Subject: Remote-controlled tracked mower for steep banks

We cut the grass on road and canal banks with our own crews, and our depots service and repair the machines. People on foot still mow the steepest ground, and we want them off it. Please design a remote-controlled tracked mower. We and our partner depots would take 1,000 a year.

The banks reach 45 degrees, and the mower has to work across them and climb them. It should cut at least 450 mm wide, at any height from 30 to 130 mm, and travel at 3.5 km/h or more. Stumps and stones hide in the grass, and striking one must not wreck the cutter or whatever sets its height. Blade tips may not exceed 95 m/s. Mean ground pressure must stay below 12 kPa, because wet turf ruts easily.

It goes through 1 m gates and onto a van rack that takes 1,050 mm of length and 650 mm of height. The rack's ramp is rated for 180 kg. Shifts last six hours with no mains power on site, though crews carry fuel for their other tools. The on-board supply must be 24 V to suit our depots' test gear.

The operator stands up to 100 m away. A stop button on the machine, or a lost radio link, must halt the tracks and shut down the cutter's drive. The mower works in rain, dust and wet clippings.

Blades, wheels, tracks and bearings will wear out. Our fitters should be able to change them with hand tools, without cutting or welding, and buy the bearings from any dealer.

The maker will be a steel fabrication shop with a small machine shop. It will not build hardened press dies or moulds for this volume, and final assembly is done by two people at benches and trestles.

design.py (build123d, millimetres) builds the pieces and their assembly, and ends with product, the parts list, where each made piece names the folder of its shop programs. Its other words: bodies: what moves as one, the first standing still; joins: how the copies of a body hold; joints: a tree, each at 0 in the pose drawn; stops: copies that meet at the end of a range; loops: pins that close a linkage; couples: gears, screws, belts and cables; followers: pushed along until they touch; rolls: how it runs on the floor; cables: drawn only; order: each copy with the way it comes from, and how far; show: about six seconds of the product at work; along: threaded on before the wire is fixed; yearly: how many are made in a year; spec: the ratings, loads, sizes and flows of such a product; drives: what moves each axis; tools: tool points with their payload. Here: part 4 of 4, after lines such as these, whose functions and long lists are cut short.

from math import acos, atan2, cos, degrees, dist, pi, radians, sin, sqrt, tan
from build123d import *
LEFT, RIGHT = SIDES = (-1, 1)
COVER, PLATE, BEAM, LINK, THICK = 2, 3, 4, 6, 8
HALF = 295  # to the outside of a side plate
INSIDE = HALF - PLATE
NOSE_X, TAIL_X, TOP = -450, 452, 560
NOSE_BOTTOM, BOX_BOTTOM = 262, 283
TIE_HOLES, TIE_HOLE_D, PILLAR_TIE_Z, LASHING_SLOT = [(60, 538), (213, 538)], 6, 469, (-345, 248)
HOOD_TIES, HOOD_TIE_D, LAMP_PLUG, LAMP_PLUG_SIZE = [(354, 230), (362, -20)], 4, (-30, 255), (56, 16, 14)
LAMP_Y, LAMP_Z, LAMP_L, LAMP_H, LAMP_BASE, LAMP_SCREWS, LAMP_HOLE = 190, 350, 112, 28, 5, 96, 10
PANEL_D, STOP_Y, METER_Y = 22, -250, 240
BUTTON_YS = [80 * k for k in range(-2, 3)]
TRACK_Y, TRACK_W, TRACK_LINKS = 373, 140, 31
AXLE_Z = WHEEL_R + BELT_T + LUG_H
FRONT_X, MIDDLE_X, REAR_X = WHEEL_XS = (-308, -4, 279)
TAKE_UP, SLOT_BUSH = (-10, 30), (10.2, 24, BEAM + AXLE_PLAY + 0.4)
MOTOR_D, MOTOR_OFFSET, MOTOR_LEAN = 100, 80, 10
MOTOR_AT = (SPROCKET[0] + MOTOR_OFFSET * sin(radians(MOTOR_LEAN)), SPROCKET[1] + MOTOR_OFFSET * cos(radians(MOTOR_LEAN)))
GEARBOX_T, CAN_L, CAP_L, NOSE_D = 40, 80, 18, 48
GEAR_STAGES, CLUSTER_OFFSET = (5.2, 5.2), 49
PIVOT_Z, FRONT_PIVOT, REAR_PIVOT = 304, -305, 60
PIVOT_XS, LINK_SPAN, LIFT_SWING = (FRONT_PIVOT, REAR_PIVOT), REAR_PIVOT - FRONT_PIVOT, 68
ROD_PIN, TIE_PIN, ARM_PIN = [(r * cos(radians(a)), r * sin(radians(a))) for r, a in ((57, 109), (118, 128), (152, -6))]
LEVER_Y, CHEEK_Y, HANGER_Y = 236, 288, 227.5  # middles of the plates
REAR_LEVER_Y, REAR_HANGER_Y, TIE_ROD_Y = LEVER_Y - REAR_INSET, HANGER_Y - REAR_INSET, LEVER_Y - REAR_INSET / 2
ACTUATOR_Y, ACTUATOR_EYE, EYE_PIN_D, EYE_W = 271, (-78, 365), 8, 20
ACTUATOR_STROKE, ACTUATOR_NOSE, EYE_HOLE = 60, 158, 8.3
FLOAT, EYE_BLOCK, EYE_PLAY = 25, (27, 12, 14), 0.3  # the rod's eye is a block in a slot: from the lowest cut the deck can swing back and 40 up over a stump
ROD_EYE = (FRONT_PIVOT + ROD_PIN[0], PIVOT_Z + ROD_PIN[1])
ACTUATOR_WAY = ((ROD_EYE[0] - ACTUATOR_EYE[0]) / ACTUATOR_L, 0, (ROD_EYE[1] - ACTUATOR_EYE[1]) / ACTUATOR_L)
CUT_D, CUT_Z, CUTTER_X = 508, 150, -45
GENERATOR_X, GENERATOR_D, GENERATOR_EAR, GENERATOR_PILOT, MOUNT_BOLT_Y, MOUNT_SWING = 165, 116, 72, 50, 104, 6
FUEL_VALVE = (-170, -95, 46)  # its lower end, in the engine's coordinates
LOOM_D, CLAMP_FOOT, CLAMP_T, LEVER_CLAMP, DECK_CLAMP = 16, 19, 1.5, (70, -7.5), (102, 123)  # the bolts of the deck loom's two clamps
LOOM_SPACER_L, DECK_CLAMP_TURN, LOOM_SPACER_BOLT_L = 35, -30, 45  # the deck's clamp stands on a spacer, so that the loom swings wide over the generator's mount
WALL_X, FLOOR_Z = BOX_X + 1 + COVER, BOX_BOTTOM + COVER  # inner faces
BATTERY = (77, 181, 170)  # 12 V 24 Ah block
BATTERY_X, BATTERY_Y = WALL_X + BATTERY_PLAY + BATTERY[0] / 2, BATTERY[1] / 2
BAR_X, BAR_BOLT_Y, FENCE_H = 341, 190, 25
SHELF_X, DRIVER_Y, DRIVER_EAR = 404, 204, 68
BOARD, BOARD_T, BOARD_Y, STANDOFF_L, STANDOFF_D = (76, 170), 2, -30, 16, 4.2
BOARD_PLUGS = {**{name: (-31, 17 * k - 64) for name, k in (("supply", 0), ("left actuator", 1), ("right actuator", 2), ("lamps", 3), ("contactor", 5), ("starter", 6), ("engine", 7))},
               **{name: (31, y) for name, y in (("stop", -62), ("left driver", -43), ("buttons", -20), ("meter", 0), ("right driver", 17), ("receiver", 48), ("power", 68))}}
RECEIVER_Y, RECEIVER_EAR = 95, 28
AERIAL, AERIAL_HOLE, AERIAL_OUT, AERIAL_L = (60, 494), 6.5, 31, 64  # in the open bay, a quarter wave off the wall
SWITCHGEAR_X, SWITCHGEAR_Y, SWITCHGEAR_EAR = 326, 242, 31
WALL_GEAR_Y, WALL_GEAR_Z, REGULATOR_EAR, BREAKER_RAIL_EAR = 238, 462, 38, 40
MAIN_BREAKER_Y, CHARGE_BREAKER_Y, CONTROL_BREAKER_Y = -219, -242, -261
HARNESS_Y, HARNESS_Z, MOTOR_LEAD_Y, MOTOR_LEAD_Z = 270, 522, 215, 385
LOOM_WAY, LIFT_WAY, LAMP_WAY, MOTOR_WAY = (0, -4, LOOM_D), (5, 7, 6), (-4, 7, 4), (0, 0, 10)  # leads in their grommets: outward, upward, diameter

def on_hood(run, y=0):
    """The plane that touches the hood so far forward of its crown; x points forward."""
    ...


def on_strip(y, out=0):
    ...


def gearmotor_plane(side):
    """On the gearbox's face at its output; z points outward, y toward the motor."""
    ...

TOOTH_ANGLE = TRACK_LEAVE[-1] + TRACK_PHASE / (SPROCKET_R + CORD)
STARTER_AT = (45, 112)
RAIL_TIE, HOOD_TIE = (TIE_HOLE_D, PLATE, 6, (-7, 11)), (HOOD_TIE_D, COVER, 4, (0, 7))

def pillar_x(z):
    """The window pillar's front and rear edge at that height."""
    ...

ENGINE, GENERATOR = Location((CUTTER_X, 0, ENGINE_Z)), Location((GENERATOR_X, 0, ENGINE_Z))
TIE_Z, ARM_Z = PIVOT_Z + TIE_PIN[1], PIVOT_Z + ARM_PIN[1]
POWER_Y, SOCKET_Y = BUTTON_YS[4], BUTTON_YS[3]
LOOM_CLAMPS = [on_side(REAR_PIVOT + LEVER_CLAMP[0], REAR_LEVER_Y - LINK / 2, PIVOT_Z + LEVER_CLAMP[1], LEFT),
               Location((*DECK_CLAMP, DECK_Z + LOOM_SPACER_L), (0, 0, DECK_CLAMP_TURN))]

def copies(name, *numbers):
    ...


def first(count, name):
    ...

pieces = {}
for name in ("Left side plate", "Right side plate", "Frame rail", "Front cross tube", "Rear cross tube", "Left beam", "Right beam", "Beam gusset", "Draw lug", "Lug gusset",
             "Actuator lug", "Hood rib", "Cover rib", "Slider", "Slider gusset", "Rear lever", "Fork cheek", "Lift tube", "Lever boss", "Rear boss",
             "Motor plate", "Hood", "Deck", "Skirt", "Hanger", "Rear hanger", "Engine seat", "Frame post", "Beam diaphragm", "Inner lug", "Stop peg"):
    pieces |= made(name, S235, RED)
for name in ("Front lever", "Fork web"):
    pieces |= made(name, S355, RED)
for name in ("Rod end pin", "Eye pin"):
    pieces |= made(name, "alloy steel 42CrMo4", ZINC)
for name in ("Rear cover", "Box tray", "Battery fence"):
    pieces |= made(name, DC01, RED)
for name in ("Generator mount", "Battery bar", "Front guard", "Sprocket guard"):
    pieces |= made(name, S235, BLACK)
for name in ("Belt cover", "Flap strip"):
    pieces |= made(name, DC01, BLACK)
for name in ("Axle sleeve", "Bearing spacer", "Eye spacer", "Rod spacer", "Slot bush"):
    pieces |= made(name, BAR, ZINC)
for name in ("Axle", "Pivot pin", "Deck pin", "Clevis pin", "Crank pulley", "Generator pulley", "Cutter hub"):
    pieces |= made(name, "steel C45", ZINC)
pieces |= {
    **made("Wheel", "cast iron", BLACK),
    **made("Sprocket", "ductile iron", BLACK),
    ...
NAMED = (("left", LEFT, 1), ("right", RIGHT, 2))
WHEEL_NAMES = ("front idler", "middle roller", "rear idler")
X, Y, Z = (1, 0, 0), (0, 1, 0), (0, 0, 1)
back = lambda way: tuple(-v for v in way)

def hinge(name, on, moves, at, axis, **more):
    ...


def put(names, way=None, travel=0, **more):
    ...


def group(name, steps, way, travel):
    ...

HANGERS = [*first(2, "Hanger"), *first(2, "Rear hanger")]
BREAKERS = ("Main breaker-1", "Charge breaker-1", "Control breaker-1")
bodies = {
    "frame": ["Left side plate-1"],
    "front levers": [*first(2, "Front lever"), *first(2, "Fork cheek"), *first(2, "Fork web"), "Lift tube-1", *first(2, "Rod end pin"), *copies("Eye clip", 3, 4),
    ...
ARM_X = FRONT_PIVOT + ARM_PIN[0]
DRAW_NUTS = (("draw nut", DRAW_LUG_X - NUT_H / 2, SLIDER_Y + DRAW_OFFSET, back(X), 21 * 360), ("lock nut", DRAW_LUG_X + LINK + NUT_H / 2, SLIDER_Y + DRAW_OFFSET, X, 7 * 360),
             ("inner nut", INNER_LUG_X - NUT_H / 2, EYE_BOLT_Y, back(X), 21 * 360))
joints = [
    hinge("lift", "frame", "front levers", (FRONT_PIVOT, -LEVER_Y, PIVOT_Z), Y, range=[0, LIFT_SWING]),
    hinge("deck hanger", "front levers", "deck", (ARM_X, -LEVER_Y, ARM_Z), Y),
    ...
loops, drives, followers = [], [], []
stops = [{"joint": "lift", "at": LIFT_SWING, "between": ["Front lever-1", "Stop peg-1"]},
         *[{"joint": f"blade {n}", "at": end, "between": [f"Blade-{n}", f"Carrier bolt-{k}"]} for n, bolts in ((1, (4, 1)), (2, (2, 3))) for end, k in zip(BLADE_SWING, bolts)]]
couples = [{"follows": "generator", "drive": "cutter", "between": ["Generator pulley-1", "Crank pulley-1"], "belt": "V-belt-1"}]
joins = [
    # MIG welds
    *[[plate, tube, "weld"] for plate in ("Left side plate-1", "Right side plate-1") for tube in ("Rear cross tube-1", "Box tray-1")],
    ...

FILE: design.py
for hand, side, n in NAMED:
    plate, beam, out = f"{hand.title()} side plate-1", f"{hand.title()} beam-1", (0, side, 0)
    front, rear, idler = 2 * n - 1, 2 * n, 3 * n - 2
    at = lambda y: tuple(gearmotor_plane(side).from_local_coords((0, y, -GEARBOX_T / 2)))
    bodies |= {
        f"{hand} sprocket": [f"{name}-{n}" for name in ("Output shaft", "Sprocket key", "Sprocket", "End washer", "End bolt")],
        f"{hand} cluster gear": [f"Cluster gear-{n}"],
        f"{hand} rotor": [f"Motor rotor-{n}"],
        f"{hand} take-up": [*[f"{name}-{idler}" for name in ("Axle", "Axle sleeve", "Bearing spacer")], *copies("Bearing inner ring", 2 * idler - 1, 2 * idler),
                            f"Axle bolt-{idler}", f"Slider-{n}", f"Slider gusset-{n}", f"Draw screw-{n}", *copies("Slot bush", n, n + 2), f"Eye bolt-{n}"],
        f"{hand} axle clamp": [f"Clamp bolt-{n}"],
        f"{hand} inner nut": [f"Inner nut-{n}"],
        f"{hand} draw nut": [f"Draw nut-{front}"],
        f"{hand} lock nut": [f"Draw nut-{rear}"],
        f"{hand} rear lever": [f"Rear lever-{n}", f"Rear boss-{n}", *[f"{name}-{rear}" for name in ("Pivot bush", "Arm bush", "Deck pin", "Deck clip")],
                               *(["Loom clamp-1", "Loom bolt-1"] if side == RIGHT else [])],
        f"{hand} tie rod": [f"Tie rod-{n}", *[c for name in ("Clevis", "Jam nut", "Clevis pin", "Clevis clip") for c in copies(name, front, rear)],
                            *copies("Clevis washer", *range(4 * n - 3, 4 * n + 1))],
        f"{hand} actuator": [f"Actuator case-{n}", f"Actuator wiper-{n}"],
        f"{hand} actuator rod": [f"Actuator rod-{n}"],
        f"{hand} eye block": [f"Actuator block-{n}"],
    }
    joints += [
        hinge(f"{hand} track", "frame", f"{hand} sprocket", at(0), back(Y)),
        hinge(f"{hand} cluster gear", "frame", f"{hand} cluster gear", at(CLUSTER_OFFSET), back(Y)),
        hinge(f"{hand} rotor", "frame", f"{hand} rotor", at(MOTOR_OFFSET), back(Y)),
        # the draw screw sets the axle's outer end and the eye bolt its inner end; the clamp bolt then locks it
        {"name": f"{hand} take-up", "type": "slide", "on": "frame", "moves": f"{hand} take-up", "at": [FRONT_X, side * TRACK_Y, AXLE_Z], "axis": list(X), "range": list(TAKE_UP),
         "holds_by": [f"Draw nut-{front}", f"Draw lug-{n}"], "after": {f"{hand} axle clamp": 360, **{f"{hand} {name}": turns for name, *_, turns in DRAW_NUTS}}},
        {"name": f"{hand} axle clamp", "type": "screw", "on": f"{hand} take-up", "moves": f"{hand} axle clamp", "at": [FRONT_X, side * HALF, AXLE_Z],
         "axis": [0, -side, 0], "pitch": 1.5, "range": [0, 360]},
        *[{"name": f"{hand} {name}", "type": "screw", "on": f"{hand} take-up", "moves": f"{hand} {name}", "at": [x, side * y, AXLE_Z],
           "axis": list(way), "pitch": 1.5, "range": [0, turns]} for name, x, y, way, turns in DRAW_NUTS],
        hinge(f"{hand} rear lever", "frame", f"{hand} rear lever", (REAR_PIVOT, side * REAR_LEVER_Y, PIVOT_Z), Y),
        hinge(f"{hand} tie rod", "front levers", f"{hand} tie rod", (FRONT_PIVOT + TIE_PIN[0], side * LEVER_Y, TIE_Z), Y),
        hinge(f"{hand} actuator eye", "frame", f"{hand} actuator", (ACTUATOR_EYE[0], side * ACTUATOR_Y, ACTUATOR_EYE[1]), Y),
        {"name": f"{hand} actuator", "type": "slide", "on": f"{hand} actuator", "moves": f"{hand} actuator rod", "at": [ROD_EYE[0], side * ACTUATOR_Y, ROD_EYE[1]],
         "axis": list(ACTUATOR_WAY), "range": [-ACTUATOR_STROKE, 0]},
        # the ground lifts the lowered deck off its actuators
        {"name": f"{hand} float", "type": "slide", "on": f"{hand} actuator rod", "moves": f"{hand} eye block", "at": [ROD_EYE[0], side * ACTUATOR_Y, ROD_EYE[1]],
         "axis": list(ACTUATOR_WAY), "range": [0, FLOAT], "holds_by": "load", "after": {"left actuator": -ACTUATOR_STROKE, "right actuator": -ACTUATOR_STROKE}},
    ]
    for k, (name, x) in enumerate(zip(WHEEL_NAMES, WHEEL_XS)):
        bodies[f"{hand} {name}"] = [f"Wheel-{idler + k}", *copies("Bearing outer ring", 2 * (idler + k) - 1, 2 * (idler + k))]
        joints.append(hinge(f"{hand} {name}", "frame" if k else f"{hand} take-up", f"{hand} {name}", (x, side * TRACK_Y, AXLE_Z), back(Y)))
        couples.append({"follows": f"{hand} {name}", "drive": f"{hand} track", "between": [f"Wheel-{idler + k}", f"Sprocket-{n}"], "belt": f"Track-{n}"})
        joins += [[f"Wheel-{idler + k}", c, "press"] for c in copies("Bearing outer ring", 2 * (idler + k) - 1, 2 * (idler + k))]
    couples += [
        {"follows": f"{hand} cluster gear", "drive": f"{hand} track", "ratio": -GEAR_STAGES[0], "between": [f"Cluster gear-{n}", f"Output shaft-{n}"], "unit": True},
        {"follows": f"{hand} rotor", "drive": f"{hand} cluster gear", "ratio": -GEAR_STAGES[1], "between": [f"Motor rotor-{n}", f"Cluster gear-{n}"], "unit": True},
    ]
    followers.append({"joint": f"{hand} float", "between": [f"Actuator block-{n}", f"Actuator rod-{n}"], "toward": -1})  # by the deck's weight
    loops += [
        {"between": [f"{hand} eye block", "front levers"], "at": [ROD_EYE[0], side * ACTUATOR_Y, ROD_EYE[1]], "axis": list(Y)},
        {"between": [f"{hand} tie rod", f"{hand} rear lever"], "at": [REAR_PIVOT + TIE_PIN[0], side * REAR_LEVER_Y, TIE_Z], "axis": list(Y)},
        {"between": ["deck", f"{hand} rear lever"], "at": [ARM_X + LINK_SPAN, side * REAR_HANGER_Y, ARM_Z], "axis": list(Y), "type": "slot", "along": list(X)},
    ]
    stops += [{"joint": f"{hand} take-up", "at": end, "between": [f"Slot bush-{n}", beam]} for end in TAKE_UP]
    stops += [{"joint": f"{hand} {nut[0]}", "at": 0, "between": [f"Draw nut-{k}", f"Draw lug-{n}"]} for nut, k in zip(DRAW_NUTS, (front, rear))]
    stops += [{"joint": f"{hand} float", "at": end, "between": [f"Actuator block-{n}", f"Actuator rod-{n}"]} for end in (0, FLOAT)]
    stops += [{"joint": f"{hand} inner nut", "at": 0, "between": [f"Inner nut-{n}", f"Inner lug-{n}"]},
              {"joint": f"{hand} axle clamp", "at": 0, "between": [f"Clamp bolt-{n}", f"Eye bolt-{n}"]}]
    drives += [
        # 2.55 N m at 3000 rpm through 27:1 at 90%: 4 km/h, and 1300 N from both tracks where 45 degrees ask 1275;
        # so steep a bank is mown across, or climbed with the deck down: raised, the mower tips back at about 40 degrees
        {"joint": f"{hand} track", "by": [f"Motor stator-{n}", f"Motor rotor-{n}"], "rated": 62, "peak": 140, "speed": 666, "brake": True},
        {"joint": f"{hand} actuator", "by": [f"Actuator case-{n}", f"Actuator rod-{n}"], "rated": 1500, "peak": 1800, "speed": 6, "brake": True},
    ]
    joins += [[a, b, "weld"] for a, b in (
        (plate, f"Frame rail-{n}"), (plate, f"Motor plate-{n}"), (f"Frame rail-{n}", "Front cross tube-1"), (plate, beam), (beam, f"Beam gusset-{n}"), (plate, f"Beam gusset-{n}"), (beam, f"Draw lug-{n}"),
        (beam, f"Lug gusset-{n}"), (f"Frame rail-{n}", f"Actuator lug-{n}"), ("Hood-1", f"Hood rib-{n}"), ("Rear cover-1", f"Cover rib-{n}"), (f"Slider-{n}", f"Slider gusset-{n}"),
        (f"Slider-{n}", f"Draw screw-{n}"), (f"Front lever-{n}", "Lift tube-1"), (f"Front lever-{n}", f"Fork web-{n}"), (f"Fork web-{n}", f"Fork cheek-{n}"),
        (f"Front lever-{n}", f"Lever boss-{n}"), (f"Rear lever-{n}", f"Rear boss-{n}"), (f"Frame rail-{n}", f"Motor plate-{n}"), (f"Frame rail-{n}", f"Stop peg-{n}"),
        (beam, f"Inner lug-{n}"), (beam, f"Beam diaphragm-{n}"), *[(part, post) for part in (plate, f"Frame rail-{n}") for post in copies("Frame post", front, rear)])]
    joins += [[a, b, "press"] for k, lever, boss in ((front, "Front", "Lever"), (rear, "Rear", "Rear"))
              for a, b in ((f"Pivot bush-{k}", f"{boss} boss-{n}"), (f"Arm bush-{k}", f"{lever} lever-{n}"))]
    joins += [[nut, beam, "press"] for nut in copies("Beam nut", *range(4 * n - 3, 4 * n + 1))]
# 3200 rpm: 85 m/s at the blades' tips, and 4570 rpm at the generator
drives.append({"joint": "cutter", "by": ["Engine crankcase-1", "Crankshaft-1"], "rated": 12, "peak": 13, "speed": 19200})

# Chassis weldment; the tray gets its clinch fasteners while the press can reach them
order = [put("Left side plate-1"), put("Motor plate-1", Y, 50), put("Frame rail-1", Y, 50), put("Front cross tube-1", Y, 50), put("Frame rail-2", Y, 50), put("Rear cross tube-1", Y, 50),
         *group("tray", [put("Box tray-1"), put([*first(4, "Standoff"), *first(10, "Box stud")], back(Z), 20), put(copies("Box stud", 11, 12, 13, 14), back(X), 20),
                         put("Battery fence-1", path=[[0, 0, 20], [200, 0, 0]])], Y, 50),
         *group("right side", [put("Right side plate-1"), put("Motor plate-2", back(Y), 50)], Y, 50), put(first(2, "Actuator lug"), Z, 60)]
for hand, side, n in NAMED:
    out, inward = (0, side, 0), (0, -side, 0)
    order += group(f"{hand} beam", [put(f"{hand.title()} beam-1"), put(f"Beam diaphragm-{n}", back(Z), 100), put(f"Draw lug-{n}", out, 40), put(f"Lug gusset-{n}", out, 40),
                                    put(f"Inner lug-{n}", inward, 40), put(copies("Beam nut", *range(4 * n - 3, 4 * n + 1)), inward, 15)], out, 60)
    order += [put(f"Beam gusset-{n}", out, 60), put([*copies("Frame post", 2 * n - 1, 2 * n), f"Stop peg-{n}"], inward, 70)]

# Wheels, take-ups and track drives
for hand, side, n in NAMED:
    out, inward = (0, side, 0), (0, -side, 0)
    wheels = range(3 * n - 2, 3 * n + 1)
    for w in wheels:
        bearing = lambda k: [f"Bearing inner ring-{k}", f"Bearing outer ring-{k}"]
        order += group(f"wheel {w}", [put(f"Wheel-{w}"), put(bearing(2 * w - 1), inward, 30), put(f"Bearing spacer-{w}", out, 40), put(bearing(2 * w), out, 30),
                                     put(f"Axle-{w}", inward, 80), put(f"Axle sleeve-{w}", out, 40)], back(Z), 120)
    order += [put(copies("Axle shim", 2 * n - 1, 2 * n), back(Z), 60), put(f"Slot bush-{n}", out, 20)]
    order += group(f"{hand} slider", [put(f"Slider-{n}"), put(f"Slider gusset-{n}", Z, 20), put(f"Draw screw-{n}", X, 20), put(f"Draw nut-{2 * n - 1}", X, 60)], back(X), 60)
    order += [put(f"Draw nut-{2 * n}", X, 50), put(copies("Axle bolt", *wheels), out, 35), put(copies("Axle bolt", 2 * n + 5, 2 * n + 6), inward, 35),
              put(f"Slot bush-{n + 2}", inward, 20), *group(f"{hand} eye bolt", [put(f"Eye bolt-{n}"), put(f"Inner nut-{n}", X, 40)], back(X), 40), put(f"Clamp bolt-{n}", inward, 50),
              put([f"{name}-{n}" for name in ("Gearbox", "Motor stator", "Motor brake cap", "Motor rotor", "Cluster gear", "Output shaft")], inward, 120),
              put(copies("Gearbox bolt", *range(4 * n - 3, 4 * n + 1)), out, 25)]

# Levers and tie rods
steps = [put("Lift tube-1")]
for hand, side, n in NAMED:
    steps += [put(f"{name}-{n}", (0, side, 0), 40) for name in ("Front lever", "Lever boss", "Fork web", "Fork cheek")]
for hand, side, n in NAMED:
    steps += [put(f"Pivot bush-{2 * n - 1}", (0, side, 0), 30), put(f"Arm bush-{2 * n - 1}", (0, -side, 0), 20)]
order += group("front levers", steps, Z, 300)
for hand, side, n in NAMED:
    out, inward, pair = (0, side, 0), (0, -side, 0), (2 * n - 1, 2 * n)
    order += group(f"{hand} rear lever", [put(f"Rear lever-{n}"), put(f"Rear boss-{n}", out, 30), put(f"Pivot bush-{2 * n}", out, 30), put(f"Arm bush-{2 * n}", inward, 20)], inward, 120)
    order += [put(copies("Pivot shim", *pair), back(Z), 50), put(copies("Pivot pin", *pair), out, 90), put(copies("Pivot clip", *pair), Z, 25)]
    order += group(f"{hand} tie rod", [put(f"Tie rod-{n}"), put(f"Jam nut-{pair[0]}", back(X), 30), put(f"Jam nut-{pair[1]}", X, 30),
                                      put(f"Clevis-{pair[0]}", back(X), 30), put(f"Clevis-{pair[1]}", X, 30)], Z, 200)
    order += [put(copies("Clevis washer", k, k + 2), Z, 30) for k in (4 * n - 3, 4 * n - 2)]
    order += [put(copies("Clevis pin", *pair), out, 30), put(copies("Clevis clip", *pair), Z, 25)]

# The deck is built on a bench and raised into the frame, which stands on trestles
order += group("deck", [
    put("Deck-1"), put("Skirt-1", back(Z), 90), put("Skirt-2", back(Z), 90), put(HANGERS, Z, 30), put("Engine seat-1", Z, 30),
    put(first(5, "Clinch nut"), X, 10), put(copies("Clinch nut", *range(6, 11)), back(X), 10), put(copies("Clinch nut", *range(11, 15)), Z, 20), put("Clinch nut-15", back(Z), 20),
    put(["Engine crankcase-1", "Engine cowl-1", "Air cleaner-1", "Muffler-1", "Starter motor-1", "Crankshaft-1"], Z, 100), put(first(3, "Engine bolt"), back(Z), 30),
    put("Tailpipe-1", back(X), 30), put("Pipe screw-1", Y, 10), put("Pipe screw-2", back(Y), 10), put("Heat shield-1", back(X), 260), put(copies("Shield bolt", 5, 6), Y, 20),
    put("Generator mount-1", Z, 30), put(["Generator case-1", "Generator rotor-1"], Z, 45), put(first(2, "Generator bolt"), Z, 25),
    put(first(2, "Mount bolt"), back(Z), 30), put(first(2, "Mount nut"), Z, 20), put(["Crank key-1", "Generator key-1"], X, 12),
    put(["Crank pulley-1", "Generator pulley-1"], back(Z), 70), put("Pulley washer-1", back(Z), 20), put("Pulley bolt-1", back(Z), 30),
    put("V-belt-1", in_place="wound"),  # endless: slipped over the pulleys with the generator swung forward
    put("Belt cover-1", back(Z), 90), put(first(4, "Shield bolt"), back(Z), 20),
    put("Cutter hub-1", back(Z), 50), put("Crank washer-1", back(Z), 20), put("Crank bolt-1", back(Z), 40),
    *group("cutter disc", [put("Blade carrier-1"), put(first(2, "Blade"), back(Z), 20), put(first(2, "Blade bolt"), back(Z), 30), put(first(2, "Blade nut"), Z, 25)], back(Z), 50),
    put(first(4, "Carrier bolt"), back(Z), 20),
    put("Front guard-1", back(X), 20), put(first(5, "Guard bolt"), back(X), 20),
    put("Rear flap-1", X, 20), put("Flap strip-1", X, 20), put(first(5, "Flap bolt"), X, 20),
    put("Loom spacer-1", Z, 20), put("Loom clamp-2", Z, 20), put("Loom spacer bolt-1", Z, LOOM_SPACER_BOLT_L + 5)], back(Z), 450)
order += [put(part, path=[[0, -30, 0], [-90, 0, 0], [0, 0, 320]]) for part in ("Loom clamp-1", "Loom bolt-1")]
for hand, side, n in NAMED:
    out, inward, pair = (0, side, 0), (0, -side, 0), (2 * n - 1, 2 * n)
    order += [*[put(pin, path=[[0, -side * 21, 0], [run, 0, 0], [0, 0, 300]]) for pin, run in zip(copies("Deck pin", *pair), (100, 40))],
              put(f"Deck clip-{pair[0]}", Z, 45), put(f"Deck clip-{pair[1]}", Z, 20),
              put([f"Actuator {name}-{n}" for name in ("case", "wiper", "rod", "block")], Z, 90), put(f"Eye spacer-{n}", Z, 40), put(f"Rod spacer-{n}", path=[[50, 0, 0], [0, -side * 30, 0], [0, 0, 250]]),
              put([f"Eye pin-{n}", f"Rod end pin-{n}"], out, 70), put(copies("Eye clip", n, n + 2), Z, 20),
              put(f"Sprocket key-{n}", (cos(TOOTH_ANGLE), 0, sin(TOOTH_ANGLE)), 10), put(f"Sprocket-{n}", out, 70), put(f"End washer-{n}", out, 20), put(f"End bolt-{n}", out, 30),
              put(f"Track-{n}", in_place="wound"),  # endless: levered over the wheels with the take-up run back
              put(f"Sprocket guard-{n}", out, 50), put(copies("Sprocket guard bolt", *range(4 * n - 3, 4 * n + 1)), out, 20)]

# Electrics and covers
order += [
    put("Battery liner-1", path=[[0, 0, FENCE_H], [20, 0, 0], [0, 0, 260]]),
    put([*first(2, "Motor driver"), "Receiver-1", "Control board-1", "Contactor-1", "Starter solenoid-1"], Z, 290), put([*first(10, "Box nut"), *first(4, "Board screw")], Z, 290),
    put([*first(2, "Grommet"), "Lift grommet-1", "Loom grommet-1"], X, 20), put("Aerial-1", back(X), 15), put("Aerial nut-1", X, 180), put("Regulator-1", X, 180), put("Breaker rail-1", X, 180), put(copies("Box nut", 11, 12, 13, 14), X, 180),
    *[put(breaker, X, 180) for breaker in BREAKERS],
    *[put(battery, path=[[0, 0, FENCE_H + 3], [10, 0, 0], [0, 0, 20], [10, 0, 0], [0, 0, 240]]) for battery in first(2, "Battery")],
    put(first(2, "Battery bolt"), back(Z), 200), put("Battery bar-1", Z, 120), put(first(2, "Battery nut"), Z, 120), put("Current sensor-1", path=[[0, 0, 20], [25, 0, 0], [0, 0, 160]]), put("Cover seal-1", Z, 10),
    put(first(2, "Rail tie"), path=[[0, 7.5, 0], [0, 0, -40]]), put(["Rail tie-3", "Loom tie-1"], path=[[0, -7.5, 0], [0, 0, -40]]), put(first(2, "Pillar tie"), in_place="tied"),
]
STRIP_OUT = tuple(on_strip(0).z_dir)
shims = lambda start: [put(copies("Rib shim", *range(start + 4 * k, start + 4 * k + 4)), (0, side, 0), 10) for k, side in enumerate(SIDES)]
order += group("rear cover", [put("Rear cover-1"), put(first(2, "Cover rib"), (-1, 0, -1), 40), put(["Stop switch-1", "Stop mushroom-1"], STRIP_OUT, 50),
                              put([*first(3, "Push button"), "Power switch-1", "Charge socket-1", "Voltmeter-1"], STRIP_OUT, 50), put(first(7, "Panel nut"), back(STRIP_OUT), 40),
                              *shims(9)], Z, 300)
order += group("hood", [put("Hood-1"), put(first(2, "Hood rib"), (1, 0, -1), 40), *[put([f"Lamp housing-{n}", f"Lamp lens-{n}"], back(X), 20) for n in (1, 2)],
                        put(first(4, "Lamp screw"), back(X), 20), put(first(4, "Lamp nut"), X, 15), put("Lamp plug-1", back(Z), 15),
                        *[put(f"Hood tie-{n}", back(on_hood(s).z_dir), 15) for n, (s, _) in enumerate(HOOD_TIES, 1)], *shims(1)], (-1, 0, 1), 200)
order += [put(copies("Cover bolt", 1, 2, 3, 4, 9, 10, 11, 12), back(Y), 20), put(copies("Cover bolt", 5, 6, 7, 8, 13, 14, 15, 16), Y, 20)]


def cable(d, colour, *corners):
    """A lead through corners (x, y, z) or (x, y, z, body), bent on four diameters at each where there is room."""
    points, through = [Vector(c[:3]) for c in corners], []
    ways = [(b - a).normalized() for a, b in zip(points, points[1:])]
    for k, (corner, point) in enumerate(zip(corners, points)):
        before, after = ways[max(k - 1, 0)], ways[min(k, len(ways) - 1)]
        reach = 4 * d * tan(radians(before.get_angle(after)) / 2)
        if reach > 0.01:
            room = [(0.9 if j in (0, len(ways)) else 0.49) * (point - points[j]).length for j in (k - 1, k + 1)]
            reach = min(max(reach, 1.5 * d), *room)
        for at, way in ((point - before * reach, before), (point + after * reach, after))[reach <= 0.01:]:
            through.append([corner[3] if len(corner) > 3 else "frame", [round(v, 1) for v in at], [round(v, 3) for v in way]])
    return {"d": d, "finish": f"{colour} rubber", "through": through}


def plug(name, z):
    """From one of the control board's plugs straight up to z."""
    x, y = SHELF_X + BOARD_PLUGS[name][0], BOARD_Y + BOARD_PLUGS[name][1]
    return [(x, y, BOX_BOTTOM + STANDOFF_L + BOARD_T), (x, y, z)]


def panel_lead(name, z, y, depth):
    """Hangs in a service loop inside the rear cover, so that the cover can be lifted off and laid on the bay."""
    behind, aside = on_strip(y, -depth - 22).origin, y - SERVICE_LOOP[2]
    return cable(3, "black", *plug(name, z), (SERVICE_LOOP[0], aside, z), (SERVICE_LOOP[0], aside, SERVICE_LOOP[1]), (SERVICE_LOOP[0], y, SERVICE_LOOP[1]),
                 (SERVICE_LOOP[0], y, 465), tuple(behind), tuple(on_strip(y, -depth).origin))


def under_hood(run, y):
    return tuple(on_hood(run, y).offset(-COVER - HOOD_TIE[3][1]).origin)


def in_clamp(at, along, body):
    return (*(at * Pos(along, -CLAMP_FOOT, LOOM_D / 2 + CLAMP_T)).position, body)


def past_clamp(run):
    """In line with the loom, so far beyond the middle of the deck's clamp."""
    return in_clamp(LOOM_CLAMPS[1], -run, "deck")


POST_X, POST_Z, POST_Y = BATTERY_X - 24, FLOOR_Z + BATTERY[2] + 8, (BATTERY_Y - 75, BATTERY_Y + 75)
STUD_X, CONTACTOR_Z, SOLENOID_Z, DRIVER_Z = (SWITCHGEAR_X - 13, SWITCHGEAR_X + 13), FLOOR_Z + 76, FLOOR_Z + 66, FLOOR_Z + 44
BREAKER_X, BREAKER_TOP, BREAKER_BOTTOM, REGULATOR_X = STUD_X[0], WALL_GEAR_Z + 40, WALL_GEAR_Z - 40, WALL_X + 28
SERVICE_LOOP, TIE_Y, TIE_LEAD_Z = (443, 365, 26), INSIDE - RAIL_TIE[3][1], TIE_HOLES[0][1] + RAIL_TIE[3][0]
LOOM_Z = HARNESS_Z + LOOM_WAY[1]
LOOM_START, LOOM_END = (325, HARNESS_Y, LOOM_Z), past_clamp(12)
LOOM_OUT = (round(-cos(radians(DECK_CLAMP_TURN)), 3), round(-sin(radians(DECK_CLAMP_TURN)), 3), 0)
LAMP_PLUG_ENDS = [(LAMP_PLUG[0] + k * LAMP_PLUG_SIZE[0] / 2, LAMP_PLUG[1], TOP - COVER - LAMP_PLUG_SIZE[2] / 2) for k in SIDES]

# Supply rails
#   24 V, 100 A: two 12 V 24 Ah batteries in series -> main breaker -> contactor -> both motor drivers (40 A each, 90 A for seconds); 16 mm2 leads both ways.
#   28 V, 45 A: generator -> deck loom (10 mm2 and the field wire) -> regulator -> 63 A charge breaker -> the battery side of the main breaker,
#     so that the batteries stay on the generator when the main breaker trips. Back by the 16 mm2 earth lead and a 10 mm2 strap to the generator's case.
#     A sensor on the batteries' positive pole lets the regulator hold their own charging current to 6 A.
#   24 V, 10 A: main breaker -> control breaker -> control board, with a return lead of its own. The charge socket feeds in through a diode on the board; its charger must give no more than 6 A.
#   24 V, 7.5 A: the board's fuse F1 -> relays for the actuators (2 A each) and the starter solenoid's coil.
#   24 V, 3 A: the board's fuse F2 -> power switch -> voltmeter, the converter for 5 V, 0.5 A (microcontroller, tilt sensor and receiver),
#     and the stop switch -> relay coils, contactor coil, fuel valve and the flywheel brake's magnet (1 A).
#   24 V, 2 A: F1 -> lamp relay -> the board's fuse F3 -> lamp plug under the hood -> both lamps.
# Track motors: each driver's cable holds three phases, the Hall sensors and the brake coil; the board gives it speed and direction. Enable comes from the contactor's coil.
# Actuators: two board relays reverse both together; their own limit switches end the stroke.
# Engine: starter solenoid -> deck loom -> starter motor -> crankcase -> earth lead. One board relay grounds the ignition when it drops, and feeds the fuel valve
#   when it is energised: if either lead or the plug comes off, the other channel or the valve still stops the engine, and with it the blades.
#   The same relay feeds the magnet that holds the flywheel brake off, through a wire beside the ignition's; the brake also grounds the ignition as it sets.
# Stop switch: in series with all relay coils and with the contactor's own, so it drops the contactor, sets the brakes, halts the lift and kills the engine.
# The controller does the same when the radio link is lost or the tilt sensor passes its limit.
cables = [
    cable(7, "red", (POST_X, -POST_Y[0], POST_Z - 3), (POST_X, POST_Y[0], POST_Z - 3)),
    cable(7, "red", (POST_X, -POST_Y[1], POST_Z), (POST_X, -POST_Y[1], 540), (BREAKER_X, MAIN_BREAKER_Y, 540), (BREAKER_X, MAIN_BREAKER_Y, BREAKER_TOP)),
    cable(7, "red", (BREAKER_X, MAIN_BREAKER_Y, BREAKER_BOTTOM), (STUD_X[0], -SWITCHGEAR_Y, CONTACTOR_Z)),

    cable(4, "red", (BREAKER_X, CONTROL_BREAKER_Y, BREAKER_BOTTOM), (STUD_X[0], -SWITCHGEAR_Y - 3, CONTACTOR_Z)),
    cable(7, "red", (STUD_X[1], -SWITCHGEAR_Y, CONTACTOR_Z), (STUD_X[1], -SWITCHGEAR_Y, 410), (SHELF_X, -250, 410), (SHELF_X, -250, DRIVER_Z)),
    cable(7, "red", (STUD_X[1], -SWITCHGEAR_Y, CONTACTOR_Z - 4), (423, -SWITCHGEAR_Y, CONTACTOR_Z - 4), (423, -180, 400), (423, 160, 400), (423, 160, DRIVER_Z)),
    cable(7, "black", (POST_X, POST_Y[1], POST_Z), (POST_X, POST_Y[1], 510), (SHELF_X, 175, 510), (SHELF_X, 175, DRIVER_Z)),
    cable(7, "black", (SHELF_X, 155, DRIVER_Z), (SHELF_X, 155, 385), (SHELF_X, -175, 385), (SHELF_X, -175, DRIVER_Z)),
    cable(7, "red", (STUD_X[0], -SWITCHGEAR_Y + 3, CONTACTOR_Z - 4), (322, -190, CONTACTOR_Z - 4), (322, -190, 490), (322, 212, 490), (322, 212, 430),
          (STUD_X[1], SWITCHGEAR_Y, 400), (STUD_X[1], SWITCHGEAR_Y, SOLENOID_Z)),
    cable(6, "red", (REGULATOR_X, 215, 478), (334, 215, 478), (334, -150, 478), (303, -194, 478), (303, -194, 398), (303, CHARGE_BREAKER_Y, 398), (303, CHARGE_BREAKER_Y, BREAKER_BOTTOM)),
    cable(6, "red", (303, CHARGE_BREAKER_Y, BREAKER_TOP + 3), (303, MAIN_BREAKER_Y, BREAKER_TOP + 3)),
    cable(3, "grey", (POST_X - 9.5, -POST_Y[1], POST_Z + 2), (POST_X - 9.5, -POST_Y[1], 481), (POST_X - 9.5, WALL_GEAR_Y - 31, 481)),
    cable(7, "black", (POST_X, 220, WALL_GEAR_Z + 30), (POST_X, 220, 530), (POST_X, POST_Y[1] + 4, 530), (POST_X, POST_Y[1] + 4, POST_Z)),
    cable(4, "red", *plug("supply", 470), (368, CONTROL_BREAKER_Y, 470), (368, CONTROL_BREAKER_Y, 540), (BREAKER_X, CONTROL_BREAKER_Y, 540), (BREAKER_X, CONTROL_BREAKER_Y, BREAKER_TOP)),
    cable(4, "black", *plug("supply", 478), (365, POST_Y[1] - 6, 478), (POST_X + 4, POST_Y[1] - 4, 478), (POST_X + 4, POST_Y[1] - 4, POST_Z)),
    cable(4, "black", *plug("contactor", 345), (368, -130, 345), (368, -215, 345), (SWITCHGEAR_X + 25, -232, 340)),
    cable(4, "black", *plug("starter", 342), (368, 130, 342), (368, 215, 342), (SWITCHGEAR_X + 22, 234, 330)),
    cable(4, "grey", *plug("left driver", 355), (432, -155, 355), (432, -155, DRIVER_Z)),
    cable(4, "grey", *plug("right driver", 362), (432, 185, 362), (432, 185, DRIVER_Z)),
    cable(4, "grey", *plug("receiver", 335), (SHELF_X, RECEIVER_Y, 335), (SHELF_X, RECEIVER_Y, FLOOR_Z + 16)),
    cable(3, "black", (SHELF_X + 12, RECEIVER_Y, FLOOR_Z + 16), (SHELF_X + 12, RECEIVER_Y, 345), (380, AERIAL[0], 370), (380, *AERIAL), (WALL_X + 8, *AERIAL)),
    panel_lead("stop", 420, STOP_Y, 34),
    panel_lead("meter", 415, METER_Y, 30),
    *[panel_lead("buttons", 428 + 6 * k, y, 30) for k, y in enumerate(BUTTON_YS[:3])],
    panel_lead("power", 446, POWER_Y, 30),
    panel_lead("supply", 460, SOCKET_Y, 26),
    # The deck loom is one sleeve round the generator, starter, earth, ignition, brake and fuel valve leads. It follows the right rear lever, clamped there and on the deck,
    # so that lowering the deck only opens its two bights
    {"d": LOOM_D, "finish": "black rubber", "through": [[body, [round(v, 1) for v in at], list(way)] for *at, body, way in (
        (*LOOM_START, "frame", back(X)), (TIE_HOLES[1][0] - 20, HARNESS_Y, LOOM_Z, "frame", back(X)), (50, 192, 410, "frame", back(Z)),
        *[(*in_clamp(LOOM_CLAMPS[0], along, "right rear lever"), X) for along in (-8, 8)],
        (206, 164, 288, "right rear lever", (0.17, -0.98, -0.02)), (154, 91, 279, "deck", (-0.98, -0.16, -0.09)),
        (*past_clamp(-8), LOOM_OUT), (*LOOM_END, LOOM_OUT))]},
    cable(8, "black", LOOM_START, (365, HARNESS_Y, LOOM_Z), (365, 255, 462), (REGULATOR_X, 255, 462)),
    cable(7, "red", LOOM_START, (378, HARNESS_Y, LOOM_Z), (378, HARNESS_Y, 440), (STUD_X[0], SWITCHGEAR_Y, 400), (STUD_X[0], SWITCHGEAR_Y, SOLENOID_Z)),
    cable(7, "black", LOOM_START, (415, HARNESS_Y, LOOM_Z - 30), (415, 190, 400), (415, 190, DRIVER_Z)),
    cable(4, "black", *plug("engine", 500), (360, 240, LOOM_Z), (350, HARNESS_Y, LOOM_Z), LOOM_START),
    cable(8, "black", LOOM_END, past_clamp(42), (56, 128, 325, "deck"), (GENERATOR_X, 110, 320, "deck"), (GENERATOR_X, GENERATOR_D / 2, 320, "deck")),
    cable(7, "red", LOOM_END, past_clamp(26), (42, STARTER_AT[1], 290, "deck"), (CUTTER_X + STARTER_AT[0] + 27, STARTER_AT[1], 290, "deck")),
    cable(7, "black", LOOM_END, past_clamp(33), (38, 92, 268, "deck"), (76, 44, 285, "deck"), (76, 0, 300, "deck"), (CUTTER_X + 92, 0, 300, "deck")),
    cable(6, "black", (GENERATOR_X - GENERATOR_D / 2, 0, 324, "deck"), (77, -28, 318, "deck"), (CUTTER_X + 92, 0, 304, "deck")),
    cable(3, "black", LOOM_END, past_clamp(28), (68, 120, 228, "deck"), (68, -45, 228, "deck"), (68, -45, 330, "deck"), (CUTTER_X + 80, -45, 330, "deck")),
    cable(3, "black", LOOM_END, past_clamp(24), (72, 118, 228, "deck"), (72, -120, 228, "deck"), (CUTTER_X + FUEL_VALVE[0], -120, 228, "deck"),
          (CUTTER_X + FUEL_VALVE[0], FUEL_VALVE[1], 250, "deck"), (*(ENGINE * Pos(FUEL_VALVE)).position, "deck")),
    # Lamps: along the right top rail to the plug at the hood's rear edge, which is parted before the hood comes off
    cable(LAMP_WAY[2], "black", *plug("lamps", 505), (360, HARNESS_Y + LAMP_WAY[0], HARNESS_Z + LAMP_WAY[1]), (195, HARNESS_Y + LAMP_WAY[0], HARNESS_Z + LAMP_WAY[1]),
          (120, TIE_Y, TIE_LEAD_Z - 3), (46, TIE_Y, TIE_LEAD_Z - 3), (28, LAMP_PLUG[1], 524), (14, *LAMP_PLUG_ENDS[1][1:]), LAMP_PLUG_ENDS[1]),
]
for hand, side, n in NAMED:
    lead_y, pillar_y, hood_y = side * MOTOR_LEAD_Y, side * (INSIDE - LIFT_WAY[2] / 2), HOOD_TIES[0][1] + side * 1.5
    lift_y, lift_z = side * (HARNESS_Y + LIFT_WAY[0]), HARNESS_Z + LIFT_WAY[1]
    to_rail = [(195, lift_y, lift_z), (120, TIE_Y, TIE_LEAD_Z + 2)] if side == RIGHT else [(262, lift_y, lift_z), (235, -TIE_Y, TIE_LEAD_Z + 2)]
    to_lamp = [(-436, hood_y, 400)] if side == RIGHT else [(-436, hood_y, 430), under_hood(HOOD_TIES[1][0], 150), under_hood(HOOD_TIES[1][0], -150), (-436, -LAMP_Y - 30, 400)]
    cables += [
        cable(MOTOR_WAY[2], "black", (390, lead_y, DRIVER_Z), (390, lead_y, MOTOR_LEAD_Z), (MOTOR_AT[0] + sqrt((MOTOR_D / 2) ** 2 - (MOTOR_LEAD_Z - MOTOR_AT[1]) ** 2), lead_y, MOTOR_LEAD_Z)),
        cable(LIFT_WAY[2], "black", *plug(f"{hand} actuator", 495), (372, lift_y, lift_z), *to_rail, (-40, side * TIE_Y, TIE_LEAD_Z + 2),
              *[(sum(pillar_x(z)) / 2, pillar_y, z) for z in (505, 445)], (-52, side * 280, 400), (ACTUATOR_EYE[0] - 17, side * 278, 400, f"{hand} actuator")),
        cable(3, "black", LAMP_PLUG_ENDS[0], under_hood(20, LAMP_PLUG[1]), *[under_hood(s, hood_y) for s in (120, 220, 320, HOOD_TIES[0][0] + 12)], *to_lamp,
              (-420, side * LAMP_Y, LAMP_Z), (NOSE_X + 6, side * LAMP_Y, LAMP_Z)),
    ]

product = {
    "name": "SDLOOL SL800 remote-controlled tracked mower",
    "yearly": 1000,
    "pieces": pieces, "bodies": bodies, "joins": joins, "joints": joints, "stops": stops, "loops": loops, "couples": couples, "followers": followers,
    "drives": drives, "cables": cables, "order": order,
    "rolls": {"along": [-1, 0, 0], "wheels": [["left rear idler", "Wheel-3"], ["right rear idler", "Wheel-6"]], "driven_by": "left rear idler"},
    "tools": [{"on": "Blade carrier-1", "at": [CUTTER_X, 0, CUT_Z], "payload_kg": 0}],
    "show": [
        {"light": True, "move": {"cutter": 720}, "seconds": 1},
        {"move": {"left actuator": -ACTUATOR_STROKE, "cutter": 2160}, "seconds": 1.5},
        {"move": {"left track": 360, "right track": 360, "cutter": 4320}, "seconds": 2, "steady": True},
        {"move": {"left actuator": 0, "cutter": 5400}, "seconds": 1},
        {"move": {"left track": 0, "right track": 0}, "seconds": 1.5},
    ],
    "spec": {"size": [913, 908, 560], "grams": 167000, "volts": 24, "hot": {"Muffler-1": 350},
             # each actuator lifts half of the deck's 64 N m
             "work": [{"drive": "left actuator", "by": "motor", "out": "lift", "travel": 67, "newtons": 32000, "rated": 1500}]},
}
